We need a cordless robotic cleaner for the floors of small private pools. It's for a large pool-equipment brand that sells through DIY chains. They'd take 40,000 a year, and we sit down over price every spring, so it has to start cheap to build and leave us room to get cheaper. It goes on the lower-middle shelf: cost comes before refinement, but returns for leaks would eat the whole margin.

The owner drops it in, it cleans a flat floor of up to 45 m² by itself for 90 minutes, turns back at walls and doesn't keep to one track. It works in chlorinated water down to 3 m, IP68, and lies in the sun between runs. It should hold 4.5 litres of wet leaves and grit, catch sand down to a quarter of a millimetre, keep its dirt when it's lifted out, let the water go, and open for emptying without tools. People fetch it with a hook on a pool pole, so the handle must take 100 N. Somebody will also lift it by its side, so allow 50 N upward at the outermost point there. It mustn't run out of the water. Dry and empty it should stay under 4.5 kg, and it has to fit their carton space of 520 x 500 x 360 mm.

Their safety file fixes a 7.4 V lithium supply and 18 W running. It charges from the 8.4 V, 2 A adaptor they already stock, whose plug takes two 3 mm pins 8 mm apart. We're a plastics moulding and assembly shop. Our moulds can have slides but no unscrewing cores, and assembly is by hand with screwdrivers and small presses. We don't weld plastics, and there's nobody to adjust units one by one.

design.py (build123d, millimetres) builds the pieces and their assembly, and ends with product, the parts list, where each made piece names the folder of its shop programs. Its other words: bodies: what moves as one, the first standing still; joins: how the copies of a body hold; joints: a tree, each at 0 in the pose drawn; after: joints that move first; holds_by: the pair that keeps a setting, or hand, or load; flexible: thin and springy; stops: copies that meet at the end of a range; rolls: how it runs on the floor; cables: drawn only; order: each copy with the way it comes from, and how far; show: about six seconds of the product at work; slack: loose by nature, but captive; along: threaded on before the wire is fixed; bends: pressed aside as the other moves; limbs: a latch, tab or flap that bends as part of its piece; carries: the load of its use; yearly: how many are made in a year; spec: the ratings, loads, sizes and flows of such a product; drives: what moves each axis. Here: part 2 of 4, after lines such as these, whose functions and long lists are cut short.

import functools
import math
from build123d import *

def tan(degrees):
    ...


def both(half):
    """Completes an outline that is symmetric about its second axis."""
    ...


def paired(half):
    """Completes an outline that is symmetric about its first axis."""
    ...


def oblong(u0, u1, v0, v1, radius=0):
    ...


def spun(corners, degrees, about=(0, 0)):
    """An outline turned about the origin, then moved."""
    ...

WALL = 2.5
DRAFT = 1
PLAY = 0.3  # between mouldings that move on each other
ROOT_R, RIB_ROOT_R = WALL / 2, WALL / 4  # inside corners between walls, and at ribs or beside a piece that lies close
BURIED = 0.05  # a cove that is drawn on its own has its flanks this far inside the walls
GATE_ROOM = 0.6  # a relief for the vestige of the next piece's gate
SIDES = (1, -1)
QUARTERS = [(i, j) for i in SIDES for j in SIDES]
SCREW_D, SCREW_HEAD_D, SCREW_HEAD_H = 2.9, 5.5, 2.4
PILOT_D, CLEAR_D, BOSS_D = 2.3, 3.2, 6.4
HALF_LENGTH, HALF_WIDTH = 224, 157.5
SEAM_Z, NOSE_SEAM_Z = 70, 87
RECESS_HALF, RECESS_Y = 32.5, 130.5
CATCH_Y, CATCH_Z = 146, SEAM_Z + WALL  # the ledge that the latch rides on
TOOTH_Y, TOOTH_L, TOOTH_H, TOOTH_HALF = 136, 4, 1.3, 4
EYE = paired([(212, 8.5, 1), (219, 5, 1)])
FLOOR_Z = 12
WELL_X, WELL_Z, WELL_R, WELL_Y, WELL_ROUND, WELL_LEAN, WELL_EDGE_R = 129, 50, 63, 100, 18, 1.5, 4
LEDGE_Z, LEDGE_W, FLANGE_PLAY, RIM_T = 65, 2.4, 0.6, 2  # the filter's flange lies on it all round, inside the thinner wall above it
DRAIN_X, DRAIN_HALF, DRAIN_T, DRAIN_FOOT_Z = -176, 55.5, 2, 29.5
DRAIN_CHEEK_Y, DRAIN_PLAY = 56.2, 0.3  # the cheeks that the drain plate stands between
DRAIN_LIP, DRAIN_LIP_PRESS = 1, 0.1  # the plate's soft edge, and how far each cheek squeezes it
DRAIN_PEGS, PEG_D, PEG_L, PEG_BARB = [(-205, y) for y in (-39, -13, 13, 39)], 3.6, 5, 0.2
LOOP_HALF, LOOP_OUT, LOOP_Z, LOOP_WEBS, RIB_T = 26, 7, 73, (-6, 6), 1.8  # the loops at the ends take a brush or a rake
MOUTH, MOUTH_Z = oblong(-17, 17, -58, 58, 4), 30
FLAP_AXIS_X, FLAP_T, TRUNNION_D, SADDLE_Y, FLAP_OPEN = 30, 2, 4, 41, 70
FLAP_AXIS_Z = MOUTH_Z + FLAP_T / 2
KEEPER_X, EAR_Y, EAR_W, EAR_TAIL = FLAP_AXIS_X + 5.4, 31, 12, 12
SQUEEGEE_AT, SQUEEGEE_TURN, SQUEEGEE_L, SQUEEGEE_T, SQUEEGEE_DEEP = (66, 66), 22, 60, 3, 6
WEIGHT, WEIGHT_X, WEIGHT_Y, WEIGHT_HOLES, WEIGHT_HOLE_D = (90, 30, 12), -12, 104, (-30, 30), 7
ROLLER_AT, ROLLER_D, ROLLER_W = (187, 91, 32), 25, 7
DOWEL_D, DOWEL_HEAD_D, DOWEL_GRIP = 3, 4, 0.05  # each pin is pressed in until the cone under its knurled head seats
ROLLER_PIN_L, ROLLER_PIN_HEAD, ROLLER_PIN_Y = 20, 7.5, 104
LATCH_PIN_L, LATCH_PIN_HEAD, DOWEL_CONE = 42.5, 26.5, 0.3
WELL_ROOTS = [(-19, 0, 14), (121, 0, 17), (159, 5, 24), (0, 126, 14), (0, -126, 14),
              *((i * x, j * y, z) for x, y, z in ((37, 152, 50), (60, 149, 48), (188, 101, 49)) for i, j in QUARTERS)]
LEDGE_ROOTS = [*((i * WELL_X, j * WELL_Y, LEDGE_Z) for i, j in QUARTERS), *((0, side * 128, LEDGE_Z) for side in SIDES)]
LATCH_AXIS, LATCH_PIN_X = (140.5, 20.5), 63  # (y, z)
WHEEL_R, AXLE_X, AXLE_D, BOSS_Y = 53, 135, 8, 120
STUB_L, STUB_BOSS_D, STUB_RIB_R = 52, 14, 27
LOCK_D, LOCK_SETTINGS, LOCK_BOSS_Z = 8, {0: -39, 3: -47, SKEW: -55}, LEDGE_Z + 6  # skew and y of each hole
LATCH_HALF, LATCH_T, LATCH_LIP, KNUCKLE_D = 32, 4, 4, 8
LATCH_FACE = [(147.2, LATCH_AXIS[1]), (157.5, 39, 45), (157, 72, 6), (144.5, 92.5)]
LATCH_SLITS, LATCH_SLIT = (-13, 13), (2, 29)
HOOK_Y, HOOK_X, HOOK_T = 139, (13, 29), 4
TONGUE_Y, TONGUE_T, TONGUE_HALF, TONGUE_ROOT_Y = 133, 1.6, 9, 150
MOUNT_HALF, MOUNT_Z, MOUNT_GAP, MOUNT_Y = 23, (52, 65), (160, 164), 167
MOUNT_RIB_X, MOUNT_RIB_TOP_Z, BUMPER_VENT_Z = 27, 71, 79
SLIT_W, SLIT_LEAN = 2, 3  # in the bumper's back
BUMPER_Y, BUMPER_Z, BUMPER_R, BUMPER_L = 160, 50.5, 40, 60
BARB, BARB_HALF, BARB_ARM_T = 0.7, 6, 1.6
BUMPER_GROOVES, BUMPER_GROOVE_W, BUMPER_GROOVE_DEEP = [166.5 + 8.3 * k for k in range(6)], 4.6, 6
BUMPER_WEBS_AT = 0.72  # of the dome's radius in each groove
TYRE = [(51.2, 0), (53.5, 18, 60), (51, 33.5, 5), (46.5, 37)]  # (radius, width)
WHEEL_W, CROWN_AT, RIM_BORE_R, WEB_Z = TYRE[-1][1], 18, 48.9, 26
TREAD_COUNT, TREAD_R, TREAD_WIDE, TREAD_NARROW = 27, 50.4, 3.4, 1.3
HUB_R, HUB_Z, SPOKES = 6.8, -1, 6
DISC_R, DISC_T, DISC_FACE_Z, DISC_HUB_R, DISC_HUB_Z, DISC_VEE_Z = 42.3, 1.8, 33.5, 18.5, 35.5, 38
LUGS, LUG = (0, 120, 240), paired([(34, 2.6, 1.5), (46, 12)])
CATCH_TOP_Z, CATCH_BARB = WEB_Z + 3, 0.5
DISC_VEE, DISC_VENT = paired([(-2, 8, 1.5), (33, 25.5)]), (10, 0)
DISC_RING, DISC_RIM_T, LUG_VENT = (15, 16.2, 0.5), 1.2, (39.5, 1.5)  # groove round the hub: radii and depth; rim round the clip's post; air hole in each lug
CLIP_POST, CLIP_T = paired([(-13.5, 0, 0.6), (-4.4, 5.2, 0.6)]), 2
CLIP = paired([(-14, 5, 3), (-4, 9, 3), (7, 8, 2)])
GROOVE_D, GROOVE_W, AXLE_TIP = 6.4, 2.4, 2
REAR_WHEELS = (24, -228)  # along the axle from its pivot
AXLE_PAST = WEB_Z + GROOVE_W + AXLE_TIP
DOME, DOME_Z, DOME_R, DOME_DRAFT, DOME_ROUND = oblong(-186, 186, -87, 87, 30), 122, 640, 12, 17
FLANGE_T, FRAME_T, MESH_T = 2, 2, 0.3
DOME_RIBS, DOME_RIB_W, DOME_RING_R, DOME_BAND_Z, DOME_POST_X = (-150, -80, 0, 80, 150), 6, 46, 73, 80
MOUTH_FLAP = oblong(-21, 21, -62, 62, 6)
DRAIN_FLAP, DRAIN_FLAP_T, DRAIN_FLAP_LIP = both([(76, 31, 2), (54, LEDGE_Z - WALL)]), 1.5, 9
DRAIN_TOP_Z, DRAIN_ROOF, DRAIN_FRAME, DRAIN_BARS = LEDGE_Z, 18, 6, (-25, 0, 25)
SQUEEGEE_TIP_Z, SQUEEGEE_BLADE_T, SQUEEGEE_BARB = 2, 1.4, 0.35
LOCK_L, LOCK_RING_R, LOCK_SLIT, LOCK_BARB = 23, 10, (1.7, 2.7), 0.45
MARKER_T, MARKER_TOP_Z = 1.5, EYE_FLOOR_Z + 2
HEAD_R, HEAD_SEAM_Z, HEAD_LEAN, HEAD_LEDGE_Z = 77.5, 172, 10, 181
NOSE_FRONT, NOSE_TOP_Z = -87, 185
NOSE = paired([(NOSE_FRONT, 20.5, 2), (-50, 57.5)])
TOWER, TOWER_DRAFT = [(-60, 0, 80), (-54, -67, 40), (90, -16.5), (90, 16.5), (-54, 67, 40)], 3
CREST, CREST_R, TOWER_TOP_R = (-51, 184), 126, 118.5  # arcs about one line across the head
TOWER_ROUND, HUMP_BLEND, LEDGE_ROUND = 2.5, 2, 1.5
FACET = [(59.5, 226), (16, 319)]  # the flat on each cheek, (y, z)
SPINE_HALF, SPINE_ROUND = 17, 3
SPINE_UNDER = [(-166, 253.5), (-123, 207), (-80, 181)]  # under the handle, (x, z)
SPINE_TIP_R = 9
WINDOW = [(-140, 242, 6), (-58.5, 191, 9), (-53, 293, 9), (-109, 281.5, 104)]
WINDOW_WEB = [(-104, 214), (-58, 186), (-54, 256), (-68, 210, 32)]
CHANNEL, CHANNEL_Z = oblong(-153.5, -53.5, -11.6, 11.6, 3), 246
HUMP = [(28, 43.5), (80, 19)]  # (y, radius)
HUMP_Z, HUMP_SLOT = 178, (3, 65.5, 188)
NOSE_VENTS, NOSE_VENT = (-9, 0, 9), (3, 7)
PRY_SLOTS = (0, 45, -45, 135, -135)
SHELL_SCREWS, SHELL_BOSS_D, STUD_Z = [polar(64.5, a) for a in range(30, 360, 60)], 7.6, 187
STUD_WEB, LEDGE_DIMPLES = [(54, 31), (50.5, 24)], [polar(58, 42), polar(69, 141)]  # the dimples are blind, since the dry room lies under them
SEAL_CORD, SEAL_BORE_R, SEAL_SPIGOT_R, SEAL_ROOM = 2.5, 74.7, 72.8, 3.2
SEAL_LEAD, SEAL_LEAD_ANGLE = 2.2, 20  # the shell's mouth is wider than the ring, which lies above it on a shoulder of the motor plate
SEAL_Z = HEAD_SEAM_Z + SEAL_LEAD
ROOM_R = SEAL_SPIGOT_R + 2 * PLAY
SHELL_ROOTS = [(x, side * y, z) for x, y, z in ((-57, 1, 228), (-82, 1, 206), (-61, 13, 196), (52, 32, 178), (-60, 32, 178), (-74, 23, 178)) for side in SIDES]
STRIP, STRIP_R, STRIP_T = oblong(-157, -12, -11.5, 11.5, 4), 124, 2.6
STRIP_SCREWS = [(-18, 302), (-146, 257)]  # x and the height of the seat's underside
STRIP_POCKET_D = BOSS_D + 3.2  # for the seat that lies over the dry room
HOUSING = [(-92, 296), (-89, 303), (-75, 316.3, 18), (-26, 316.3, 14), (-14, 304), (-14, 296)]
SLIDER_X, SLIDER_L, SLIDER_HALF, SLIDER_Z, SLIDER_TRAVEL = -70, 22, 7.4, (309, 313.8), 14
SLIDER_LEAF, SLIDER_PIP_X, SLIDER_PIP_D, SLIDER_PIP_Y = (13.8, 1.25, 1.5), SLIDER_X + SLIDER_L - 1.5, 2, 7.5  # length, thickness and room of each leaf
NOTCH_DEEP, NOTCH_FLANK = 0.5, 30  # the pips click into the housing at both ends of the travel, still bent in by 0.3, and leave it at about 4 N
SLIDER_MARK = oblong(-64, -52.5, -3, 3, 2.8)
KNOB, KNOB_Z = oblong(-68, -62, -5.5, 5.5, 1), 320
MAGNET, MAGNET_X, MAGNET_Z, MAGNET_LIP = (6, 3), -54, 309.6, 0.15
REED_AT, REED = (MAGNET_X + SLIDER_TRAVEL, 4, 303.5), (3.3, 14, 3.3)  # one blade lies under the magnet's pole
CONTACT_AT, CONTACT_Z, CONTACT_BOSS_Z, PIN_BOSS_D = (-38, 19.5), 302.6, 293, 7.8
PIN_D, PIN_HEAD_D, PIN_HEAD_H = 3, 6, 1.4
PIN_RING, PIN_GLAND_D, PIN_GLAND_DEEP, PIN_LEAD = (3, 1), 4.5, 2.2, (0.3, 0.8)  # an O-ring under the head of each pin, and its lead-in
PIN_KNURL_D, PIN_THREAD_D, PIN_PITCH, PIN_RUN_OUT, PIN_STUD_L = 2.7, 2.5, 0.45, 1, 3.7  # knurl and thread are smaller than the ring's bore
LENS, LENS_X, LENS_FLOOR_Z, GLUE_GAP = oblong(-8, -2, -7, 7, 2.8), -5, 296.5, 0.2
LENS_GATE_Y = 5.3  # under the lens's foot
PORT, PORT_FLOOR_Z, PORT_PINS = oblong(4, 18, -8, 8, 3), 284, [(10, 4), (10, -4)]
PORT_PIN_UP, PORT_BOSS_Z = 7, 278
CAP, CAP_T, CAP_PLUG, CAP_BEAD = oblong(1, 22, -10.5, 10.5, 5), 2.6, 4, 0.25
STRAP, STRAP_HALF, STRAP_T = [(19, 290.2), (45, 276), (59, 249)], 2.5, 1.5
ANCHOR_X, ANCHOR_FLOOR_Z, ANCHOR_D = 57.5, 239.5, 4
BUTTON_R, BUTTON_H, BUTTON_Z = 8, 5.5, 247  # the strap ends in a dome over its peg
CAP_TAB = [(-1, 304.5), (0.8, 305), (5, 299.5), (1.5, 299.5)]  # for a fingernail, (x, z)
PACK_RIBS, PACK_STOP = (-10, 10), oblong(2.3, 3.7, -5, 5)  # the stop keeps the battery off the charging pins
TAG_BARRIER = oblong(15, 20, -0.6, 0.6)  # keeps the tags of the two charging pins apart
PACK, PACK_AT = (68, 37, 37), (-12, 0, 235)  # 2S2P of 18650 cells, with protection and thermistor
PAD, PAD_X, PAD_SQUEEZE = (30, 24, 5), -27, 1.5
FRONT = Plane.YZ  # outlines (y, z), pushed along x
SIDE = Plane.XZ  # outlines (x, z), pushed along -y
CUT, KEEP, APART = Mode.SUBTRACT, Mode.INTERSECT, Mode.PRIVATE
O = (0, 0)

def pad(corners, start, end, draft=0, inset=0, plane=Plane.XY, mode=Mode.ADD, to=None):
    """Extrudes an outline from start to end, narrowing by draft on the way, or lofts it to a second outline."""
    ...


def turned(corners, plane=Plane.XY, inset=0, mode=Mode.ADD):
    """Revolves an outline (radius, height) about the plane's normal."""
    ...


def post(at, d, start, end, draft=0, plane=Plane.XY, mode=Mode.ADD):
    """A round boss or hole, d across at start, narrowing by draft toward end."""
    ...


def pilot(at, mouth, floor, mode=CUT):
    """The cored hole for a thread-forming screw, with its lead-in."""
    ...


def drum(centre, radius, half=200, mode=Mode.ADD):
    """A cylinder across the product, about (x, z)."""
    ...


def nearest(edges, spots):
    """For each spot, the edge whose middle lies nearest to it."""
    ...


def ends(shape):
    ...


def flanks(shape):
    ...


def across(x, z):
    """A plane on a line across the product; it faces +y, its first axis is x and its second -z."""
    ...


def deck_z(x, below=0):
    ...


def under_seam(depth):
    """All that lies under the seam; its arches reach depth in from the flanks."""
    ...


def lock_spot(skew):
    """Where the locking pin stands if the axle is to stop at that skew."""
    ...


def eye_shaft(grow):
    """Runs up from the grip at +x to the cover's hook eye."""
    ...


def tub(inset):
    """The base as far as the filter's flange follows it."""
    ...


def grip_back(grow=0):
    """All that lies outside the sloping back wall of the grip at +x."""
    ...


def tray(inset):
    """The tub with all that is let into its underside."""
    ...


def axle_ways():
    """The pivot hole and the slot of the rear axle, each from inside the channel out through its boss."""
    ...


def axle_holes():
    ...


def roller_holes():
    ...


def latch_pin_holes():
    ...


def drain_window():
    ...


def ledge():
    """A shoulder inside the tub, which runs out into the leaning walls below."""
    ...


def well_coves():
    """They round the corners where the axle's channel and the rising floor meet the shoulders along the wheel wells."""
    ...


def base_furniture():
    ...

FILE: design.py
@functools.cache
def base_as_moulded():
    with BuildPart() as stub:
        for turn in (45, 135):
            pad(spun(oblong(-STUB_RIB_R - 1, STUB_RIB_R + 1, -1.1, 1.1), turn), WELL_Y - 1, BOSS_Y, DRAFT, plane=across(-AXLE_X, WHEEL_R))
        turned([(0, WELL_Y - 2), (STUB_RIB_R + 1, WELL_Y - 2), (STUB_BOSS_D / 2 - 1, BOSS_Y - 1), (0, BOSS_Y - 1)], across(-AXLE_X, WHEEL_R), mode=KEEP)
        post(O, STUB_BOSS_D, WELL_Y - 1.5, BOSS_Y, DRAFT, across(-AXLE_X, WHEEL_R))
    with BuildPart() as loop:
        pad(oblong(HALF_LENGTH - 1.5, HALF_LENGTH + LOOP_OUT, -LOOP_HALF, LOOP_HALF, 1.5), NOSE_SEAM_Z, LOOP_Z, DRAFT)
        pad(oblong(HALF_LENGTH - 3, HALF_LENGTH + LOOP_OUT - 3, 3 - LOOP_HALF, LOOP_HALF - 3), NOSE_SEAM_Z + 1, LOOP_Z - 1, -DRAFT, mode=CUT)
        for y in LOOP_WEBS:
            pad(oblong(HALF_LENGTH - 1.5, HALF_LENGTH + LOOP_OUT - 1.5, y - RIB_T / 2, y + RIB_T / 2), NOSE_SEAM_Z, LOOP_Z, DRAFT)
    with BuildPart() as outside:
        add([*flanks(stub.part), *ends(loop.part)])
        for (_, mouth), _, end in axle_ways():
            pad(mouth, end, math.copysign(WELL_Y - 1.5, end), -DRAFT, -WALL, across(AXLE_X, WHEEL_R))
        for spot in DRAIN_PEGS:
            r, roof = PEG_D / 2, LEDGE_Z - WALL
            turned([(0, roof + 1), (r, roof + 1), (r, roof - 2.1), (r + PEG_BARB, roof - 2.4), (r - 0.4, roof - PEG_L), (0, roof - PEG_L)], Plane(origin=(*spot, 0)))
    with BuildPart() as holes:
        add([drain_window(), *roller_holes(), *axle_holes()])
        pad(MOUTH, FLOOR_Z - 1, MOUTH_Z + 1, DRAFT, -0.3)
        for skew in LOCK_SETTINGS:
            post(lock_spot(skew), LOCK_D + 0.1, LEDGE_Z - 5, LOCK_BOSS_Z + 1, -0.6)
    with BuildPart() as base:
        add(tray(0) & under_seam(60))
        add(tray(WALL) - ledge() - base_furniture() - well_coves(), mode=CUT)
        add(split(tub(RIM_T), Plane.XY.offset(LEDGE_Z), mode=APART) - base_furniture(), mode=CUT)
        fillet(nearest(base.edges(), WELL_ROOTS), ROOT_R)
        fillet(nearest(base.edges(), LEDGE_ROOTS), FLANGE_PLAY - 0.1)
        add(outside.part)
        fillet([e for e in base.edges(Select.NEW) if abs(abs((e @ 0.5).Y) - WELL_Y) < 1], RIB_ROOT_R)  # where stubs and axle mouths stand on the wells
        add(holes.part, mode=CUT)
    return base.part


@functools.cache
def make_base():
    with BuildPart() as base:
        add(base_as_moulded())
        add(latch_pin_holes(), mode=CUT)
    return base.part


def latch_profile(depth):
    """All that lies behind the latch's face, from that depth inward."""
    (y0, z0), *_, (y1, z1) = LATCH_FACE
    closed = [(y0 - 5.3, z0 - 10), *LATCH_FACE[1:-1], (y1 - 6.3, z1 + 10), (100, z1 + 10), (100, z0 - 10)]
    return pad(closed, -LATCH_HALF - 5, LATCH_HALF + 5, inset=depth, plane=FRONT, mode=APART)


def tongue_eye():
    return oblong(-TOOTH_HALF - 0.4, TOOTH_HALF + 0.4, TOOTH_Y - 0.05, TOOTH_Y + TOOTH_L + 0.5)


@functools.cache
def make_side_latch():
    top = LATCH_FACE[-1][1]
    with BuildPart() as latch:
        add(latch_profile(0) - latch_profile(LATCH_T))
        pad([(120, LATCH_AXIS[1] + 0.5), (170, LATCH_AXIS[1] - 1.5), (170, top - 1), (120, top + 1)], -LATCH_HALF, LATCH_HALF, plane=FRONT, mode=KEEP)
        pad([(LATCH_FACE[-1][0] - 1, top - 0.1), (LATCH_FACE[-1][0] + LATCH_LIP, top - 0.3), (LATCH_FACE[-1][0] + LATCH_LIP, top - 2), (LATCH_FACE[-1][0], top - 2.2)], -LATCH_HALF, LATCH_HALF, plane=FRONT)
        with BuildPart():  # knuckles
            r, gap = KNUCKLE_D / 2, LATCH_PIN_X - LATCH_PIN_L - 3
            pad(spun([(-r, -r, r - 0.3), (r - 0.5, -r, r), (r + 3.6, r + 0.2), (-r, r, r - 0.3)], 0, LATCH_AXIS), -LATCH_HALF, LATCH_HALF, plane=FRONT)
            pad(oblong(-gap, gap, 10, 30), -RECESS_Y, -HALF_WIDTH, DRAFT, plane=SIDE, mode=CUT)
        with BuildPart():  # two hooks hold the cover down; the tongue between them clicks over the cover's tooth
            for side in SIDES:
                middle = side * sum(HOOK_X) / 2
                pad(oblong(side * HOOK_X[0], side * HOOK_X[1], CATCH_Z, CATCH_Z + HOOK_T), -HOOK_Y, -HALF_WIDTH, -DRAFT / 2, plane=SIDE)
                pad(oblong(middle - 0.7, middle + 0.7, CATCH_Z + 1, CATCH_Z + 7), -HOOK_Y - 2, -HALF_WIDTH, -DRAFT / 2, plane=SIDE)
                pad(oblong(middle - 0.7, middle + 0.7, SEAM_Z - 3, CATCH_Z + 1), -CATCH_Y, -HALF_WIDTH, -DRAFT / 2, plane=SIDE)  # stops on the cover's ledge
            pad(oblong(-TONGUE_HALF, TONGUE_HALF, CATCH_Z + 0.05, CATCH_Z + 0.05 + TONGUE_T), -TONGUE_Y, -HALF_WIDTH, -DRAFT / 2, plane=SIDE)
            pad(tongue_eye(), CATCH_Z - 1, CATCH_Z + 3, mode=CUT)
            add(latch_profile(1), mode=KEEP)
        pad(oblong(-MOUNT_HALF, MOUNT_HALF, *MOUNT_Z, 1.5), 2 - HALF_WIDTH, -MOUNT_Y, DRAFT, plane=SIDE)
        pad(oblong(WALL - MOUNT_HALF, MOUNT_HALF - WALL, HALF_WIDTH, MOUNT_GAP[1] + 0.1), MOUNT_Z[0] - 1, MOUNT_Z[1] + 1, -DRAFT / 2, mode=CUT)
        pad([(HALF_WIDTH - 1.5, MOUNT_Z[0]), (BUMPER_Y - 0.1, MOUNT_Z[0]), (BUMPER_Y - 0.1, MOUNT_Z[0] + 1), (HALF_WIDTH - 1.5, MOUNT_Z[0] + 4.5)], -BARB_HALF - 10, BARB_HALF + 10, plane=FRONT)
        for x in (-MOUNT_RIB_X, MOUNT_RIB_X):  # the bumper's back bears on these
            pad(oblong(x - 0.8, x + 0.8, MOUNT_Z[0], MOUNT_RIB_TOP_Z), 2 - HALF_WIDTH, 0.2 - BUMPER_Y, DRAFT, plane=SIDE)
        for x in LATCH_SLITS:
            pad(oblong(x - LATCH_SLIT[0] / 2, x + LATCH_SLIT[0] / 2, 10, LATCH_SLIT[1]), -130, -155, plane=SIDE, mode=CUT)
        for side in SIDES:
            post(LATCH_AXIS, DOWEL_D + PLAY, side * (LATCH_PIN_X - LATCH_PIN_L - 0.7), side * (LATCH_HALF + 1), plane=FRONT, mode=CUT)
    return latch.part


def bumper_dome(inset):
    """A quarter of an egg."""
    r, length = BUMPER_R - inset, BUMPER_L - inset
    with BuildPart() as dome:
        with BuildSketch(Plane.XY.offset(BUMPER_Z)):
            with Locations((0, BUMPER_Y)):
                Ellipse(r, length)
                Rectangle(r + 1, length + 1, align=Align.MIN, mode=KEEP)
        revolve(axis=Axis((0, 0, BUMPER_Z), (0, -1, 0)), revolution_arc=180)
    return dome.part


@functools.cache
def bumper_slits(front):
    """They widen downward, which leads the bumper onto the latch's loop and lets the mould's halves shut at a lean."""
    def slit(side, inner, outer, top):
        return pad(oblong(side * inner, side * outer, front, MOUNT_GAP[1] + 1), top, BUMPER_Z - 1, -SLIT_LEAN, mode=APART)

    slits = [slit(side, MOUNT_HALF - WALL - 0.15, MOUNT_HALF + 0.15, MOUNT_Z[1] + 0.05) for side in SIDES]  # the back wall hangs in the loop
    for side, top in zip(SIDES, (BUMPER_VENT_Z, MOUNT_Z[1])):  # these free the barb's arm, and the longer one lets the air out
        inner = BARB_HALF + (top - BUMPER_Z) * tan(SLIT_LEAN)
        slits.append(slit(side, inner, inner + SLIT_W, top))
    return slits


def make_bumper():
    with BuildPart() as grooves:
        for y in BUMPER_GROOVES:
            pad([(y - BUMPER_GROOVE_W / 2 + 0.5, BUMPER_Z - 1), (y + BUMPER_GROOVE_W / 2 - 0.5, BUMPER_Z - 1), (y + BUMPER_GROOVE_W / 2, 95), (y - BUMPER_GROOVE_W / 2, 95)], -50, 50, plane=FRONT)
        for y in BUMPER_GROOVES[-3:]:
            x = BUMPER_WEBS_AT * BUMPER_R * math.sqrt(1 - ((y - BUMPER_Y) / BUMPER_L) ** 2)
            for side in SIDES:
                pad(oblong(side * x - 0.9, side * x + 0.9, y - 4, y + 4), BUMPER_Z - 2, 100, DRAFT / 2, mode=CUT)
        add(bumper_dome(BUMPER_GROOVE_DEEP), mode=CUT)
        pad(oblong(-1.2, 1.2, 150, 230), BUMPER_Z, 100, DRAFT / 2, mode=CUT)  # spine
    last = BUMPER_GROOVES[-1] + BUMPER_GROOVE_W / 2
    with BuildPart() as room:
        add(bumper_dome(3))
        pad(oblong(-50, 50, last + 1.8, 240), BUMPER_Z - 1, 100, DRAFT, mode=KEEP)
        with BuildPart():
            add(bumper_dome(BUMPER_GROOVE_DEEP + 2.2))
            pad(oblong(-50, 50, MOUNT_GAP[1], last), BUMPER_Z - 1, 100, DRAFT / 2, mode=KEEP)
    with BuildPart() as bumper:
        add(bumper_dome(0))
        pad(oblong(-60, 60, BUMPER_Y, 240), BUMPER_Z - 1, 100, DRAFT / 2, mode=KEEP)
        add([grooves.part, room.part], mode=CUT)
        pad(oblong(-BARB_HALF - 1, BARB_HALF + 1, BUMPER_Y + BARB_ARM_T, MOUNT_GAP[1] + 1), BUMPER_Z - 1, MOUNT_Z[1], DRAFT / 2, mode=CUT)
        pad([(BUMPER_Y + 0.5, BUMPER_Z), (BUMPER_Y - BARB, BUMPER_Z), (BUMPER_Y - BARB, MOUNT_Z[0] - 0.05), (BUMPER_Y + 0.5, MOUNT_Z[0] - 0.05)], -BARB_HALF - 1, BARB_HALF + 1, plane=FRONT)
        add(bumper_slits(BUMPER_Y - BARB), mode=CUT)
    return bumper.part


def lug_room():
    with BuildPart() as room:
        pad(LUG, WEB_Z - WALL - 1, WHEEL_W - WALL, DRAFT, 1.7)
        post(O, 2 * DISC_R + 1, WEB_Z - WALL - 1, WHEEL_W, DRAFT, mode=KEEP)
        pad(oblong(LUG[0][0] - 0.3, LUG[0][0] + 5, -2.2, 2.2), WEB_Z - WALL - 1, CATCH_TOP_Z, DRAFT / 2)  # window under the catch
    return room.part


@functools.cache
def make_wheel():
    ring = DISC_R + PLAY
    with BuildPart() as tread:  # one groove: wide at both edges, narrow over the crown
        for edge, step in ((-1, CROWN_AT - 6), (WHEEL_W, CROWN_AT + 4)):
            pad(oblong(TREAD_R, 56, -TREAD_WIDE / 2, TREAD_WIDE / 2), edge, step, 1.5)
            pad(oblong(TREAD_R + 0.5, 56, -TREAD_NARROW / 2 - 0.2, TREAD_NARROW / 2 + 0.2), edge, CROWN_AT, 0.6)
    with BuildPart() as lug:
        pad(LUG, WEB_Z - 1, WHEEL_W - 0.3, DRAFT)
        chamfer(lug.edges().group_by(Axis.Z)[-1].sort_by(Axis.X)[:5], 0.8)
        post(O, 2 * ring + 3, WEB_Z - 1, WHEEL_W, mode=KEEP)
        post((LUG_VENT[0], 0), LUG_VENT[1], WHEEL_W - WALL - 1, WHEEL_W, -DRAFT, mode=CUT)
    spoke = pad(oblong(HUB_R - 1, HUB_R + 3, -0.55, 0.55), 3, WEB_Z - 1, mode=APART, to=oblong(HUB_R - 1, ring, -0.85, 0.85))
    with BuildPart() as relief:  # under the disc's gate, in each of the three ways that the disc goes in
        post(O, 2 * ring, WEB_Z - GATE_ROOM, WEB_Z)
        pad(oblong(-ring - 1, 4 - ring, -3, 3), WEB_Z - GATE_ROOM, WEB_Z, -DRAFT, mode=KEEP)
    with BuildPart() as wheel:
        turned([(RIM_BORE_R, 0), *TYRE, (ring + 0.2, WHEEL_W), (ring, WEB_Z), (0, WEB_Z), (0, HUB_Z), (HUB_R, HUB_Z), (HUB_R + 0.4, WEB_Z - WALL),
                (ring + 2.2, WEB_Z - WALL), (ring + 2.5, WHEEL_W - 3.2, 0.8), (RIM_BORE_R - 0.55, WHEEL_W - 4.5, 1.5)])
        with PolarLocations(0, len(LUGS)):
            add(lug.part)
            add([lug_room(), relief.part], mode=CUT)
        with PolarLocations(0, SPOKES, start_angle=30):
            add(spoke)
        bore = AXLE_D / 2 + 0.2
        turned([(0, HUB_Z), (bore + 0.7, HUB_Z), (bore + 0.12, HUB_Z + 0.6), (bore, CROWN_AT - 5), (bore + 0.12, WEB_Z), (0, WEB_Z)], mode=CUT)
        with PolarLocations(0, TREAD_COUNT, start_angle=180 / TREAD_COUNT):
            add(tread.part, mode=CUT)
    return wheel.part


@functools.cache
def disc_body(inset):
    """The disc as a plain cap, drawn in by inset."""
    foot = WEB_Z - inset
    with BuildPart() as cap:
        post(O, 2 * (DISC_R - inset), foot, DISC_FACE_Z - inset, DRAFT)
        turned([(0, foot + 1), (DISC_HUB_R - inset + 0.6, foot + 1), (DISC_HUB_R - inset, DISC_HUB_Z - inset, 1.5), (0, DISC_HUB_Z - inset)])
        for angle in LUGS:
            pad(spun(LUG, angle), foot - 0.1, WHEEL_W + 2, -DRAFT, -PLAY - inset, mode=CUT)
        if inset:
            fillet(cap.faces().filter_by(Plane.XY).sort_by(Axis.Z)[1].outer_wire().edges(), DISC_T / 2)
    return cap.part


@functools.cache
def make_wheel_disc():
    with BuildPart() as bead:
        post(O, 2 * DISC_R - 0.3, DISC_FACE_Z - 1, WHEEL_W - 0.5, DRAFT)
        with BuildPart(mode=CUT) as field:
            post(O, 2 * (DISC_R - DISC_T), DISC_FACE_Z - 2, WHEEL_W, -6)
            for angle in LUGS:
                pad(spun(LUG, angle), DISC_FACE_Z - 3, WHEEL_W + 1, 4, -PLAY - DISC_T - 0.2, mode=CUT)
            split(bisect_by=Plane.XY.offset(DISC_FACE_Z))
            fillet(field.edges().group_by(Axis.Z)[0], RIB_ROOT_R)
        for angle in LUGS:
            pad(spun(LUG, angle), WEB_Z - 0.1, WHEEL_W + 2, -DRAFT, -PLAY - 0.05, mode=CUT)
    with BuildPart() as vee:
        pad(DISC_VEE, DISC_FACE_Z - 1, DISC_VEE_Z, 3, -0.3)
        pad([(u + 20 * (u > 0), v + math.copysign(10, v) * (u > 0), *r) for u, v, *r in DISC_VEE], DISC_FACE_Z - 2, DISC_VEE_Z + 1, -3, 1.9, mode=CUT)
        turned([(0, WEB_Z), (DISC_R - 1, WEB_Z), (DISC_R - 1, WHEEL_W - 1), (DISC_HUB_R, DISC_VEE_Z), (0, DISC_VEE_Z + 0.5)], mode=KEEP)
    with BuildPart() as disc:
        add(disc_body(0))
        inner, outer, deep = DISC_RING
        turned([(inner, DISC_HUB_Z + 0.1), (inner + 0.3, DISC_HUB_Z - deep), (outer - 0.3, DISC_HUB_Z - deep), (outer, DISC_HUB_Z + 0.1)], mode=CUT)
        add([bead.part, vee.part])
        pad(CLIP_POST, DISC_HUB_Z - 1, DISC_VEE_Z - 0.5, 3, -0.2 - DISC_RIM_T)
        add(disc_body(DISC_T), mode=CUT)
        for angle in LUGS:  # tongues that snap under the wheel's lugs
            pad(spun(oblong(LUG[0][0] - 1.5, LUG[0][0] + CATCH_BARB, -1.8, 1.8), angle), WEB_Z, CATCH_TOP_Z - 0.1)
        pad(CLIP_POST, WEB_Z, DISC_VEE_Z + 1, inset=-0.1, mode=CUT)
        post(DISC_VENT, 3, WEB_Z, DISC_VEE_Z, mode=CUT)
    return disc.part


@functools.cache
def make_wheel_clip():
    """A fork in the axle's groove. Its post stands in the disc, so it can't back out."""
    foot, slot = WEB_Z + 0.2, GROOVE_D / 2 + 0.2
    with BuildPart() as clip:
        pad(CLIP, foot, foot + CLIP_T)
        pad(CLIP_POST, foot + 1, DISC_VEE_Z, DRAFT / 2)
        pad(oblong(-slot, 12, -slot, slot, slot - 0.1), foot - 1, foot + CLIP_T + 1, mode=CUT)
        post((CLIP_POST[1][0] - 3.1, 0), 3, foot - 1, DISC_VEE_Z - 1.8, DRAFT, mode=CUT)
    return clip.part


def axle_end(tip, way):
    """The outline (radius, length) of a grooved axle end, running out to its tip."""
    r, groove = AXLE_D / 2, tip - way * AXLE_TIP
    return [(r, groove - way * GROOVE_W), (GROOVE_D / 2, groove - way * GROOVE_W), (GROOVE_D / 2, groove), (r, groove), (r, tip - way * 0.5), (r - 0.5, tip), (0, tip)]


def make_rear_axle():
    with BuildPart() as axle:
        turned([*axle_end(REAR_WHEELS[1] - AXLE_PAST, -1)[::-1], *axle_end(REAR_WHEELS[0] + AXLE_PAST, 1)])
    return axle.part


def make_stub_axle():
    with BuildPart() as stub:
        turned([(0, 0), (AXLE_D / 2 - 0.5, 0), (AXLE_D / 2, 0.5), *axle_end(STUB_L, 1)])
    return stub.part


def hinge_pin(length, head):
    r, large = DOWEL_D / 2, DOWEL_HEAD_D / 2
    with BuildPart() as pin:
        turned([(0, 0), (large - 0.3, 0), (large, 0.3), (large, head), (r, head + DOWEL_CONE), (r, length - 0.5), (r - 0.3, length), (0, length)])
    return pin.part


def make_latch_pin():
    return hinge_pin(LATCH_PIN_L, LATCH_PIN_HEAD)


def make_roller_pin():
    return hinge_pin(ROLLER_PIN_L, ROLLER_PIN_HEAD)


def make_roller():
    with BuildPart() as roller:
        bore, r, w = DOWEL_D / 2 + 0.15, ROLLER_D / 2, ROLLER_W / 2
        half = [(bore, w), (bore + 2, w), (bore + 2.2, 1.2), (r - 3.2, 1.2), (r - 3, w), (r - 0.3, w, 2.2)]
        turned([*half, (r, 0), *((u, -v, *e) for u, v, *e in reversed(half))])
    return roller.part


@functools.cache
def dome(inset):
    with BuildPart() as body:
        pad(DOME, LEDGE_Z - 1 - inset, DOME_Z + 3, DOME_DRAFT, inset * (1 - tan(DOME_DRAFT)))
        drum((0, DOME_Z - DOME_R), DOME_R - inset, mode=KEEP)
        fillet(body.faces().sort_by(Axis.Z)[-1].edges(), DOME_ROUND - inset)
    return body.part


@functools.cache
def filter_cage():
    """The filter's frame before it is hollowed: flange, band, ribs and the two posts that the cover holds down."""
    with BuildPart() as ribs:
        for x in DOME_RIBS:
            pad(oblong(x - DOME_RIB_W / 2, x + DOME_RIB_W / 2, -100, 100), DOME_Z + 1, LEDGE_Z, -DRAFT)
        pad(oblong(-200, 200, -DOME_RIB_W / 2, DOME_RIB_W / 2), DOME_Z + 1, LEDGE_Z, -DRAFT)
        post(O, 2 * DOME_RING_R, LEDGE_Z, DOME_Z + 1)
        post(O, 2 * (DOME_RING_R - DOME_RIB_W), DOME_BAND_Z + 1, DOME_Z + 2, mode=CUT)
        pad(oblong(-200, 200, -100, 100), LEDGE_Z, DOME_BAND_Z)
        add(dome(0), mode=KEEP)
    with BuildPart() as cage:
        pad(oblong(-240, 240, -170, 170), LEDGE_Z, LEDGE_Z + FLANGE_T)
        add(tub(RIM_T + FLANGE_PLAY), mode=KEEP)
        add(ribs.part)
        for side in SIDES:
            post((side * DOME_POST_X, 0), 4.6, DOME_Z - 6, deck_z(DOME_POST_X + 2.1, WALL) - 0.05, DRAFT)
    return cage.part


@functools.cache
def make_filter_frame():
    with BuildPart() as frame:
        add(filter_cage())
        add(dome(FRAME_T), mode=CUT)
    return frame.part


@functools.cache
def make_filter_mesh():
    with BuildPart() as mesh:
        add(dome(FRAME_T))
        add(dome(FRAME_T + MESH_T), mode=CUT)
        split(bisect_by=Plane.XY.offset(LEDGE_Z + 0.5))
    return mesh.part


def make_mouth_flap():
    with BuildPart() as flap:
        pad(MOUTH_FLAP, MOUTH_Z, MOUTH_Z + FLAP_T)
        for side in SIDES:
            pad(oblong(MOUTH_FLAP[1][0] - 2, FLAP_AXIS_X + EAR_TAIL, side * (EAR_Y - EAR_W / 2), side * (EAR_Y + EAR_W / 2)), MOUTH_Z, MOUTH_Z + FLAP_T)
            post(O, TRUNNION_D, side * (EAR_Y - EAR_W / 2 + 1), side * (SADDLE_Y + 4), plane=across(FLAP_AXIS_X, FLAP_AXIS_Z))
            post(O, TRUNNION_D + 1.6, side * (EAR_Y + EAR_W / 2 - 1), side * (SADDLE_Y - 2.2), plane=across(FLAP_AXIS_X, FLAP_AXIS_Z))
    return flap.part


def make_drain_flap():
    """Hangs on the pegs and lies on the sloping wall over the drain window."""
    roof = LEDGE_Z - WALL
    with BuildPart() as flap:
        add((grip_back() - grip_back(-DRAIN_FLAP_T)).rotate(Axis.Z, 180))
        pad(oblong(DRAIN_PEGS[0][0] - 4.5, DRAIN_PEGS[0][0] + DRAIN_FLAP_LIP - 3, -60, 60), roof - 2, roof)
        pad(DRAIN_FLAP, -215, -170, plane=FRONT, mode=KEEP)
        add(grip_back().rotate(Axis.Z, 180), mode=KEEP)
        chamfer(flap.edges().group_by(Axis.Z)[-1].sort_by(Axis.X)[-1], ROOT_R)  # it clears the rounded corner of the recess
        for spot in DRAIN_PEGS:
            post(spot, PEG_D - 0.4, roof - 3, roof + 1, mode=CUT)
    return flap.part


def make_drain_plate():
    """Its sides follow the cheeks' draft and its roof reaches from cheek to cheek, so the water drains through the mesh."""
    half, eaves = DRAIN_CHEEK_Y - DRAIN_PLAY, DRAIN_TOP_Z - DRAIN_T
    with BuildPart() as plate:
        pad(both([(DRAIN_HALF, DRAIN_FOOT_Z + DRAIN_LIP / 2), (half, eaves), (half, DRAIN_TOP_Z)]), DRAIN_X - DRAIN_T / 2, DRAIN_X + DRAIN_T / 2, plane=FRONT)
        pad(oblong(-half, half, eaves, DRAIN_TOP_Z), DRAIN_X - DRAIN_T / 2, DRAIN_X - DRAIN_ROOF, DRAFT / 2, plane=FRONT)  # reaches under the filter
        stiles = (1.5 - DRAIN_HALF + DRAIN_FRAME - 3, *DRAIN_BARS, DRAIN_HALF - DRAIN_FRAME + 1.5)
        for left, right in zip(stiles, stiles[1:]):
            pad(oblong(left + 1.5, right - 1.5, DRAIN_FOOT_Z + DRAIN_FRAME, DRAIN_TOP_Z - DRAIN_FRAME, 2), DRAIN_X - 2, DRAIN_X + 2, plane=FRONT, mode=CUT)
        add(make_drain_mesh(), mode=CUT)
        add(make_drain_lip(), mode=CUT)
    return plate.part


def make_drain_mesh():
    with BuildPart() as mesh:
        pad(oblong(2 - DRAIN_HALF, DRAIN_HALF - 2, DRAIN_FOOT_Z + 2, DRAIN_TOP_Z - 2), DRAIN_X + DRAIN_T / 2 - MESH_T, DRAIN_X + DRAIN_T / 2, plane=FRONT)
    return mesh.part


def make_drain_lip():
    """A soft edge on the drain plate's sides and foot, and along its roof. It keeps sand from passing beside the plate."""
    half, back = DRAIN_CHEEK_Y + DRAIN_LIP_PRESS, DRAIN_X - DRAIN_ROOF
    foot = half - (DRAIN_TOP_Z - DRAIN_FOOT_Z) * tan(DRAFT / 2)
    with BuildPart() as lip:
        pad(both([(foot, DRAIN_FOOT_Z), (half, DRAIN_TOP_Z)]), back, DRAIN_X + DRAIN_T / 2, plane=FRONT)
        pad(both([(foot - DRAIN_LIP, DRAIN_FOOT_Z + DRAIN_LIP), (half - DRAIN_LIP, DRAIN_TOP_Z + 1)]), back - 1, DRAIN_X + DRAIN_T, plane=FRONT, mode=CUT)
        pad(oblong(-60, 60, DRAIN_FOOT_Z - 1, DRAIN_TOP_Z - DRAIN_T), back - 1, DRAIN_X - DRAIN_T / 2, plane=FRONT, mode=CUT)
    return lip.part


def make_squeegee():
    with BuildPart() as strip:
        half = SQUEEGEE_T / 2
        barbs = [corner for z in (FLOOR_Z + 1.5, FLOOR_Z + 4) for corner in ((half - 0.2, z - 0.1), (half + SQUEEGEE_BARB, z))]
        pad(both([(SQUEEGEE_BLADE_T / 2, SQUEEGEE_TIP_Z), (half - 0.5, FLOOR_Z - 2), (half + 1, FLOOR_Z - 1.5), (half + 1, FLOOR_Z), (half, FLOOR_Z), *barbs,
                  (half - 0.5, FLOOR_Z + SQUEEGEE_DEEP - 0.3)]), 0.2 - SQUEEGEE_L / 2, SQUEEGEE_L / 2 - 0.2, plane=FRONT)
    return strip.part


def make_locking_pin():
    with BuildPart() as pin:
        turned([(0, -LOCK_L), (LOCK_D / 2 - 0.8, -LOCK_L), (LOCK_D / 2, 1.5 - LOCK_L), (LOCK_D / 2, 0), (LOCK_D / 2 + 2, 0), (LOCK_D / 2 + 2, 2), (0, 2)])
        with Locations(Plane.YZ.shift_origin((0, 0, LOCK_RING_R + 1))):
            Torus(LOCK_RING_R - 1.6, 1.6)
        catch, r = LEDGE_Z - WALL - LOCK_BOSS_Z - 0.05, LOCK_D / 2
        pad(both([(r - 0.1, catch + 0.2), (r + LOCK_BARB, catch - 0.6), (r + LOCK_BARB, catch - 1), (r - 0.2, catch - 3.5)]), -0.8, 0.8, plane=FRONT)
        for i, j in QUARTERS:  # the slits leave a blade that takes the axle, and two leaves that carry the barbs
            pad(oblong(j * LOCK_SLIT[0], j * LOCK_SLIT[1], 2 - LOCK_L, -1, 0.45), 0, i * LOCK_D, -DRAFT, plane=FRONT, mode=CUT)
    return pin.part


def make_grip_marker():
    """Sits in the base, at the end by which the robot is lifted."""
    roof = LEDGE_Z - WALL
    with BuildPart() as marker:
        add(eye_shaft(-0.08))
        pad(EYE, roof, NOSE_SEAM_Z - 0.5, inset=-1, mode=KEEP)
        pad(EYE, NOSE_SEAM_Z - 1, MARKER_TOP_Z, 6, 0.3)
        pad(EYE, roof - MARKER_T, roof, inset=-2)
        pad(EYE, roof - MARKER_T, MARKER_TOP_Z - MARKER_T, 2, 0.9, mode=CUT)
    return marker.part


def make_trim_weight():
    with BuildPart() as weight:
        Box(*WEIGHT, align=(Align.CENTER, Align.CENTER, Align.MIN))
        for x in WEIGHT_HOLES:
            post((x, 0), WEIGHT_HOLE_D, 0, WEIGHT[2], mode=CUT)
    return weight.part


def crest(radius, mode=Mode.ADD):
    return drum(CREST, radius, 100, mode)

def spine_cheeks(inset=0, mode=KEEP):
    return pad(both([(SPINE_HALF - inset, HEAD_SEAM_Z - 4), (SPINE_HALF - inset - 150 * tan(DRAFT), HEAD_SEAM_Z + 146)]), -180, 100, plane=FRONT, mode=mode)


def under_handle(grow=0, mode=APART):
    (x0, z0), middle, (x1, z1) = SPINE_UNDER
    return pad([(x0 - 11, z0 + 12), (*middle, 80), (x1, z1), (x1, 150), (-200, 150), (-200, z0 + 12)], -40, 40, inset=-grow, plane=SIDE, mode=mode)


def window(grow=0):
    return flanks(pad(WINDOW, 0, 25, -3, -grow, SIDE, APART))


@functools.cache
def spine():
    """The band along the crest, which runs on into the loop of the handle."""
    with BuildPart() as band:
        crest(CREST_R)
        under_handle(mode=CUT)
        split(bisect_by=Plane.XY.offset(HEAD_LEDGE_Z - 1))
        spine_cheeks()
        fillet(band.edges().filter_by(Axis.Y).sort_by(Axis.X)[0], SPINE_TIP_R)
        add(window(), mode=CUT)
        cheeks = [f for f in band.faces() if abs(f.normal_at().Y) > 0.99]
        fillet([e for f in cheeks for e in f.edges() if e.center().Z > HEAD_LEDGE_Z - 0.9 and e.center().X < 100], SPINE_ROUND)
    return band.part


def head_cone(inset, mode=KEEP):
    """The leaning round wall of the head; the back of the tower stands outside it."""
    foot, top = HEAD_SEAM_Z - 10, HEAD_SEAM_Z + 150
    with BuildPart() as cone:
        post(O, 2 * (HEAD_R - inset + 10 * tan(HEAD_LEAN)), foot, top, HEAD_LEAN)
        pad(oblong(-170, 0, -52, 52), HEAD_LEDGE_Z + 8, top)
    return add(cone.part, mode=mode)


@functools.cache
def head_body(inset):
    """Tower, ledge and humps of the head, drawn in by inset."""
    foot = HEAD_SEAM_Z - inset
    with BuildPart() as tower:
        pad(TOWER, foot, CREST[1] + CREST_R + 5, TOWER_DRAFT, inset * (1 - tan(TOWER_DRAFT)))
        pad(both([(FACET[0][0], 150), *FACET]), -100, 100, inset=inset, plane=FRONT, mode=KEEP)
        if inset:
            fillet([e for e in tower.edges(Select.NEW) if FACET[0][1] < e.center().Z < 305], WALL)
        crest(TOWER_TOP_R - inset, KEEP)
        fillet([e for e in tower.faces().sort_by_distance((CREST[0] + 30, 0, 330))[0].edges() if e.center().X < 66], max(TOWER_ROUND - inset, ROOT_R))
    with BuildPart() as hump:
        turned([(0, HUMP[0][0]), *((r - inset * 1.1, y) for y, r in HUMP), (0, HUMP[1][0])], across(0, HUMP_Z))
        split(bisect_by=Plane.XY.offset(HUMP_Z - 1))
    with BuildPart() as body:
        add(tower.part)
        add(flanks(hump.part))
        if not inset:
            fillet([e for e in body.edges(Select.NEW) if e.center().Z > HUMP_Z], HUMP_BLEND)
        post(O, 2 * HEAD_R + 30, foot, HEAD_LEDGE_Z - inset)
        if not inset:
            fillet([e for e in body.edges(Select.NEW) if e.center().Z > HEAD_LEDGE_Z - 0.1], ROOT_R)
        else:
            with BuildPart() as groove:
                pad(oblong(WINDOW[2][0] - 3.5 + inset, 100, -20, 20), foot + 1, 320, TOWER_DRAFT / 2)
                spine_cheeks(inset)
                crest(STRIP_R - inset, KEEP)
                fillet([e for e in groove.edges(Select.LAST).filter_by(GeomType.ELLIPSE) if abs(e.center().Y) > 9], ROOT_R)
        head_cone(inset)
        if not inset:
            wall = body.faces().sort_by_distance((0, HEAD_R, HUMP_Z))[0]
            fillet([e for e in wall.edges() if e.center().Z > HEAD_LEDGE_Z - 0.1], LEDGE_ROUND)
    return body.part


@functools.cache
def shell_skin():
    with BuildPart() as nose:
        pad(NOSE, HEAD_SEAM_Z, NOSE_TOP_Z, to=paired([(NOSE_FRONT - 0.3, 19, 2), (-52, 50)]))
        pad([(-95, 165), (-40, 165), (-40, HEAD_LEDGE_Z - 1), (-62, HEAD_LEDGE_Z - 0.2), (-95, NOSE_TOP_Z + 1)], -70, 70, plane=SIDE, mode=KEEP)
        pad(oblong(NOSE_FRONT - 0.25, -70, 0.3 - SPINE_HALF, SPINE_HALF - 0.3), HEAD_LEDGE_Z, NOSE_TOP_Z + 4.5, to=oblong(NOSE_FRONT - 0.5, -70, 0.5 - SPINE_HALF, SPINE_HALF - 0.5))  # foot of the handle
    with BuildPart() as band:
        add(spine())
        with BuildPart(mode=CUT):
            pad(oblong(20, 120, -30, 30), HEAD_SEAM_Z, 320)
            head_cone(0, CUT)
    with BuildPart() as root:  # a cove between the band and the tower's top
        crest(CREST_R - 0.5)
        spine_cheeks(BURIED)
        crest(TOWER_TOP_R - BURIED)
        pad(oblong(CONTACT_AT[0], 100, -SPINE_HALF - 3, SPINE_HALF + 3), HEAD_LEDGE_Z - 1, 320, mode=KEEP)
        fillet(nearest(root.edges(), [(34, side * SPINE_HALF, 266) for side in SIDES]), ROOT_R)
        crest(TOWER_TOP_R + WALL, KEEP)
        crest(TOWER_TOP_R - 1, CUT)
    with BuildPart() as skin:
        add([head_body(0), band.part, nose.part])
        add(root.part)
        pad(WINDOW_WEB, -WALL / 2, WALL / 2, plane=SIDE)
        for spot in SHELL_SCREWS:
            if abs(spot[0]) > 1:
                turned([(0, HEAD_LEDGE_Z - 1), (3.6, HEAD_LEDGE_Z - 1), (3.4, STUD_Z, 1.5), (0, STUD_Z)], Plane(origin=(*spot, 0)))
        for side in SIDES:
            post((CONTACT_AT[0], side * CONTACT_AT[1]), PIN_BOSS_D, CONTACT_Z - 3, CONTACT_Z, DRAFT)
            web = [(x + dx, side * y) for (x, y), dx in zip((*STUD_WEB, *STUD_WEB[::-1]), (-1, -1, 1, 1))]
            pad(web, HEAD_LEDGE_Z - 1, STUD_Z - 0.5, 2)
    return skin.part


def strip_seat():
    with BuildPart() as seat:
        pad(STRIP, CHANNEL_Z, 320, -0.6, -0.2)
        pad(oblong(-170, STRIP[0][0] + 10, STRIP[0][1], STRIP[2][1]), CHANNEL_Z, 320, -0.6, -0.2)  # it runs out through the handle's tip, and leaves no thin lip there
        crest(STRIP_R, CUT)
    return seat.part


def handle_channel(end):
    """Its upper or its lower half, with rounded corners along the wall of the window."""
    with BuildPart(mode=APART) as channel:
        pad(oblong(CHANNEL[0][0], -30, CHANNEL[0][1], CHANNEL[2][1]), CHANNEL_Z, end, -0.6)
        add(window(WALL), mode=CUT)
        fillet([e for e in channel.edges(Select.NEW) if abs(e.center().Y) > CHANNEL[2][1] - 0.01], ROOT_R)
        pad(CHANNEL, CHANNEL_Z, end, -0.6, mode=KEEP)
    return channel.part


@functools.cache
def dry_room():
    with BuildPart() as room:
        add(head_body(WALL))
        with BuildPart():  # under the root of the handle
            pad(oblong(-80, -50, -SPINE_HALF + 3.2, SPINE_HALF - 3.2), HEAD_SEAM_Z - 1, 215, DRAFT)
            add(window(WALL + 0.2), mode=CUT)
        post(O, 2 * ROOM_R + 0.1, HEAD_SEAM_Z - 3, 320, DRAFT / 2, mode=KEEP)
        mouth = SEAL_BORE_R + (SEAL_LEAD + 1) * tan(SEAL_LEAD_ANGLE)
        turned([(0, HEAD_SEAM_Z - 1), (mouth, HEAD_SEAM_Z - 1), (SEAL_BORE_R, SEAL_Z), (SEAL_BORE_R, SEAL_Z + SEAL_ROOM), (0, SEAL_Z + SEAL_ROOM)])
    return room.part


@functools.cache
def shell_furniture():
    with BuildPart() as inside:
        for spot in SHELL_SCREWS:
            post(spot, SHELL_BOSS_D, HEAD_SEAM_Z, 210 if abs(spot[0]) < 1 else STUD_Z, -0.6)
        for side in SIDES:
            post((CONTACT_AT[0], side * CONTACT_AT[1]), PIN_BOSS_D, CONTACT_BOSS_Z, 310, -DRAFT)
            pad(oblong(-HUMP_SLOT[0], HUMP_SLOT[0], side * HUMP_SLOT[1], side * 80), HUMP_SLOT[2] - 2, 215, -DRAFT, -2)
        (x, y), r = PORT_PINS[0], PIN_BOSS_D / 2
        pad(oblong(x - r, x + r, -y - r, y + r, r - 0.2), PORT_BOSS_Z, PORT_FLOOR_Z, -DRAFT)
        pad(PORT, PORT_FLOOR_Z - 2, 310, -DRAFT, -2)
        pad(LENS, LENS_FLOOR_Z - 2, 310, -DRAFT, -2)
        post((STRIP_SCREWS[0][0], 0), BOSS_D + 0.4, STRIP_SCREWS[0][1] - 10.5, 312, -DRAFT)
        post((STRIP_SCREWS[0][0], 0), STRIP_POCKET_D + 2 * WALL, STRIP_SCREWS[0][1] - WALL, 312, -DRAFT)  # the full wall runs on under the pocket
        post((ANCHOR_X, 0), ANCHOR_D + 4.4, ANCHOR_FLOOR_Z - 2, 262, -DRAFT)
        reed = spun(oblong(-REED[0] / 2, REED[0] / 2, -REED[1] / 2, REED[1] / 2), 0, REED_AT[:2])
        pad(reed, REED_AT[2] - REED[2] + 0.5, 310, -DRAFT, -1.6)
        pad(reed, REED_AT[2], REED_AT[2] - REED[2], -5, -0.05, mode=CUT)  # the reed switch's pocket
        pad(PACK_STOP, PACK_AT[2] + PACK[2] + 0.6, PORT_FLOOR_Z - 1, -DRAFT / 2)
        pad(TAG_BARRIER, PORT_BOSS_Z - PIN_STUD_L + 1, PORT_FLOOR_Z - 1, -DRAFT / 2)
        for y in PACK_RIBS:
            pad(oblong(PAD_X - 8, PAD_X + 12, y - 0.6, y + 0.6), PACK_AT[2] + PACK[2] + PAD[2] - PAD_SQUEEZE, 312, -DRAFT / 2)
    return inside.part


@functools.cache
def wet_room():
    """The handle is an open channel, and the nose is hollow from below."""
    with BuildPart() as room:
        add([handle_channel(320), handle_channel(HEAD_SEAM_Z - 1)])
        front, back, cheek = NOSE_FRONT + 0.1, NOSE_FRONT + WALL - 0.3, CHANNEL[2][1] + 0.9  # the nose's front wall runs up across the channel, with rounded roots
        wall = paired([(front, cheek, 1.5), (front - 3, cheek), (front - 3, 20), (back + 3, 20), (back + 3, cheek), (back, cheek, 1.5)])
        pad(wall, HEAD_SEAM_Z - 2, NOSE_TOP_Z + 22, -DRAFT * 0.7, mode=CUT)
        pad(NOSE, HEAD_SEAM_Z - 1, HEAD_LEDGE_Z - WALL, 3, WALL + 0.5)
        add(window(WALL), mode=CUT)
        post(O, 2 * HEAD_R - 1, HEAD_SEAM_Z - 2, CHANNEL_Z - 20, -DRAFT, mode=CUT)
        pad(oblong(-75, -50, -20, 20), CHANNEL_Z - 30, CHANNEL_Z + 30, mode=CUT)
    return room.part


def pin_way(at, seat, foot):
    """Lead-in, gland and bore for a pin through the wall of the dry room."""
    gland, bore, (wide, deep) = PIN_GLAND_D / 2, PIN_KNURL_D / 2 - 0.03, PIN_LEAD
    floor = seat - PIN_GLAND_DEEP
    return turned([(0, foot - 1), (bore, foot - 1), (bore, floor - 0.4), (PIN_D / 2 + 0.05, floor), (gland, floor), (gland, seat - deep), (gland + wide, seat), (gland + wide, seat + 0.5), (0, seat + 0.5)],
                  Plane(origin=(*at, 0)))


@functools.cache
def shell_pockets():
    """All that is sunk into the shell from above."""
    with BuildPart() as pockets:
        pad(PORT, PORT_FLOOR_Z, 310, -DRAFT / 2)
        for spot in PORT_PINS:
            pin_way(spot, PORT_FLOOR_Z, PORT_BOSS_Z)
        pad(LENS, LENS_FLOOR_Z, 310, -DRAFT / 2)
        post((LENS_X, 0), 3.2, LENS_FLOOR_Z - 3, LENS_FLOOR_Z + 1)
        post((LENS_X, LENS_GATE_Y), 3.2, LENS_FLOOR_Z - GATE_ROOM, LENS_FLOOR_Z + 1, -DRAFT)
        post((ANCHOR_X, 0), ANCHOR_D, ANCHOR_FLOOR_Z, 262, -DRAFT / 2)
        post((STRIP_SCREWS[0][0], 0), STRIP_POCKET_D, STRIP_SCREWS[0][1], 312, -DRAFT)
        pilot((STRIP_SCREWS[0][0], 0), STRIP_SCREWS[0][1], STRIP_SCREWS[0][1] - 8.2, Mode.ADD)
        post((STRIP_SCREWS[1][0], 0), PILOT_D, STRIP_SCREWS[1][1] - 11, STRIP_SCREWS[1][1] + 1)
        for side in SIDES:
            pin_way((CONTACT_AT[0], side * CONTACT_AT[1]), CONTACT_Z, CONTACT_BOSS_Z)
            for x, y in LEDGE_DIMPLES:
                post((x, side * y), 1.5, HEAD_LEDGE_Z - 0.5, HEAD_LEDGE_Z + 0.5, -5)
            pad(oblong(-HUMP_SLOT[0], HUMP_SLOT[0], side * HUMP_SLOT[1], side * 85, 1), HUMP_SLOT[2], 215, -DRAFT)
    return pockets.part


@functools.cache
def shell_notches():
    """All that is sunk into its rim from below."""
    with BuildPart() as notches:
        for spot in SHELL_SCREWS:
            pilot(spot, HEAD_SEAM_Z, STUD_Z - 2.5, Mode.ADD)
        for y in NOSE_VENTS:
            pad(oblong(NOSE_FRONT - 2, NOSE_FRONT + 4, y - NOSE_VENT[0] / 2, y + NOSE_VENT[0] / 2), HEAD_SEAM_Z - 1, HEAD_SEAM_Z + NOSE_VENT[1], DRAFT)
        for angle in PRY_SLOTS:
            pad(spun(oblong(HEAD_R - 1, HEAD_R + 2, -2.2, 2.2), angle), HEAD_SEAM_Z - 1, HEAD_SEAM_Z + 2)
    return notches.part


@functools.cache
def make_head_shell():
    tip_x, tip_z = STRIP_SCREWS[1]
    with BuildPart() as fittings:
        for side in SIDES:  # rails for the slider
            pad(oblong(SLIDER_X - 1, SLIDER_X + SLIDER_L + SLIDER_TRAVEL + 1, side * (SLIDER_HALF - 1.6), side * SLIDER_HALF), SLIDER_Z[0], 290, -DRAFT / 2)
        add([*window(1), pad(oblong(CHANNEL[1][0] + 2, 0, -20, 20), 280, SLIDER_Z[0] - 3, mode=APART)], mode=CUT)
        post((tip_x, 0), BOSS_D + 0.4, tip_z, CHANNEL_Z, -DRAFT)
        pad(oblong(tip_x - 1, tip_x + 1, -12.5, 12.5), tip_z - 0.5, CHANNEL_Z, -DRAFT)
    with BuildPart() as shell:
        add(shell_skin())
        add([dry_room() - shell_furniture(), wet_room(), strip_seat()], mode=CUT)
        add(fittings.part)
        add([shell_pockets(), shell_notches()], mode=CUT)
        fillet(nearest(shell.edges(), SHELL_ROOTS), ROOT_R)
    return shell.part


@functools.cache
def make_top_strip():
    with BuildPart() as housing:
        pad(HOUSING, -15, 15, plane=SIDE)
        pad(both([(11.2, 300), (10, 317)]), -100, 0, plane=FRONT, mode=KEEP)
        fillet([e for e in housing.edges() if abs(e.center().Y) > 9 and e.center().Z > 303.5], 1.5)
    with BuildPart() as strip:
        crest(STRIP_R + STRIP_T)
        pad(STRIP, CHANNEL_Z, 320, -0.6, mode=KEEP)
        add(housing.part)
        crest(STRIP_R, CUT)
        for x, z in STRIP_SCREWS:
            with BuildPart():
                post((x, 0), BOSS_D + 2.8, z, 320, -DRAFT / 2)
                crest(STRIP_R + 1, KEEP)
            post((x, 0), SCREW_HEAD_D + 0.6, z + 2, 320, -DRAFT / 2, mode=CUT)
            post((x, 0), CLEAR_D, z - 1, z + 3, mode=CUT)
        with BuildPart(mode=CUT):  # room for the slider
            pad(oblong(HOUSING[1][0] + 3, STRIP_SCREWS[0][0] - 5.5, -SLIDER_HALF - 0.3, SLIDER_HALF + 0.3, 1), SLIDER_Z[1] + PLAY, 296, -DRAFT / 2)
            floor = SLIDER_HALF + PLAY + NOTCH_DEEP
            for x in (SLIDER_PIP_X, SLIDER_PIP_X + SLIDER_TRAVEL):
                pad(spun(paired(both([(0.25, floor), (0.25 + 1 / tan(NOTCH_FLANK), floor - 1)][::-1])), 0, (x, 0)), SLIDER_Z[1] + PLAY, 296, -DRAFT / 2)
            pad(HOUSING, -15, 15, inset=2.2, plane=SIDE, mode=KEEP)
        pad(oblong(KNOB[0][0], KNOB[1][0] + SLIDER_TRAVEL, KNOB[0][1] - PLAY, KNOB[2][1] + PLAY), SLIDER_Z[1] - 1, KNOB_Z, mode=CUT)
    return strip.part


@functools.cache
def make_slider():
    """Carries the magnet over the reed switch. Two leaves press their pips into notches of the housing, and keep it on or off."""
    end, (leaf_l, leaf_t, room) = SLIDER_X + SLIDER_L, SLIDER_LEAF
    with BuildPart() as slider:
        pad(oblong(SLIDER_X, end, -SLIDER_HALF, SLIDER_HALF, 1), *SLIDER_Z, DRAFT / 2)
        pad(KNOB, SLIDER_Z[1] - 1, KNOB_Z, DRAFT / 2)
        with BuildPart(mode=CUT):
            pad(paired([(SLIDER_X, SLIDER_HALF), (end - leaf_l, SLIDER_HALF), (end - leaf_l, 4.6), (MAGNET_X - 3, 4.6)]), SLIDER_Z[0] - 1, SLIDER_Z[1] - 1.4, DRAFT, 1.4)
            pad(KNOB, SLIDER_Z[0], KNOB_Z - 1.5, DRAFT / 2, 1.45)
        r, lip = MAGNET[0] / 2 - 0.04, MAGNET[0] / 2 - MAGNET_LIP
        turned([(0, SLIDER_Z[0]), (r + 0.1, SLIDER_Z[0]), (lip, MAGNET_Z - 0.3), (r, MAGNET_Z), (r, MAGNET_Z + MAGNET[1]), (0, MAGNET_Z + MAGNET[1])], Plane(origin=(MAGNET_X, 0, 0)), mode=CUT)
        for side in SIDES:
            pad(oblong(end - leaf_l, end + 1, side * (SLIDER_HALF - leaf_t - room), side * (SLIDER_HALF - leaf_t), 0.7), SLIDER_Z[0] - 1, SLIDER_Z[1] + 1, mode=CUT)
            pip, foot, top = SLIDER_PIP_D / 2, SLIDER_Z[0] + 0.5, SLIDER_Z[1] - 0.5
            turned([(0, foot), (pip, foot), (pip, top - 1.2), (pip - 0.6, top), (0, top)], Plane(origin=(SLIDER_PIP_X, side * SLIDER_PIP_Y, 0)))  # its cone leads the strip on
        with BuildPart(mode=CUT):
            pad(SLIDER_MARK, SLIDER_Z[1] - 0.3, SLIDER_Z[1] + 1)
            pad(SLIDER_MARK, SLIDER_Z[1] - 1, SLIDER_Z[1] + 1, inset=1, mode=CUT)
            pad(oblong(KNOB[1][0] + 0.5, KNOB[0][0], -4, 4), SLIDER_Z[1] - 1, SLIDER_Z[1] + 1, mode=CUT)
    return slider.part


def make_lens():
    with BuildPart() as lens:
        pad(LENS, LENS_FLOOR_Z, 310, -DRAFT / 2, GLUE_GAP)
        crest(CREST_R + 0.3, KEEP)
        post((LENS_X, 0), 3.3, LENS_FLOOR_Z - 1, LENS_FLOOR_Z + 2.4, DRAFT, mode=CUT)
    return lens.part


@functools.cache
def make_port_cap():
    with BuildPart() as strap:
        with BuildSketch(SIDE):
            with BuildLine():
                ThreePointArc(*STRAP)
            trace(line_width=STRAP_T)
        extrude(amount=STRAP_HALF, both=True)
    with BuildPart() as bead:
        pad(PORT, PORT_FLOOR_Z, 310, -DRAFT / 2, -CAP_BEAD)
        crest(CREST_R - CAP_PLUG + 1.6, KEEP)
        crest(CREST_R - CAP_PLUG + 0.6, CUT)
    with BuildPart() as plug:
        pad(PORT, PORT_FLOOR_Z, 310, -DRAFT / 2, -0.04)
        crest(CREST_R - CAP_PLUG, CUT)
        add(bead.part)
    with BuildPart() as cap:
        pad(CAP, 270, 310, DRAFT / 2)
        crest(CREST_R - 0.02, CUT)
        add(plug.part)
        r, tip = ANCHOR_D / 2, ANCHOR_FLOOR_Z + 0.5
        turned([(0, tip), (r - 0.3, tip), (r + CAP_BEAD, tip + 1.5), (r + 0.05, tip + 2), (r + 0.18, 256), (0, 256)], Plane(origin=(ANCHOR_X, 0, 0)))
        crest(CREST_R + CAP_T, KEEP)
        with BuildPart():
            add(strap.part)
            with Locations((CREST[0] + math.sqrt((CREST_R + BUTTON_H - BUTTON_R) ** 2 - (BUTTON_Z - CREST[1]) ** 2), 0, BUTTON_Z)):
                Sphere(BUTTON_R)
            crest(CREST_R - 0.02, CUT)
        pad(CAP_TAB, -3, 3, plane=SIDE)
        with BuildPart(mode=CUT):
            pad(PORT, PORT_FLOOR_Z - 1, 310, DRAFT / 2, 1.3)
            crest(CREST_R + 0.5, KEEP)
    return cap.part


def pin_shank(wall, thread_d):
    """The outline (radius, height) from a pin's tip to the rim of its head: thread M2.5, knurl, and the smooth land for its O-ring."""
    r, knurl, tip, step = thread_d / 2, PIN_KNURL_D / 2, -wall - PIN_STUD_L, PIN_RUN_OUT - wall
    return [(0, tip), (r - 0.3, tip), (r, tip + 0.3), (r, step - 0.2), (knurl, step), (knurl, -PIN_GLAND_DEEP - 0.3), (PIN_D / 2, -PIN_GLAND_DEEP), (PIN_D / 2, 0), (PIN_HEAD_D / 2, 0)]
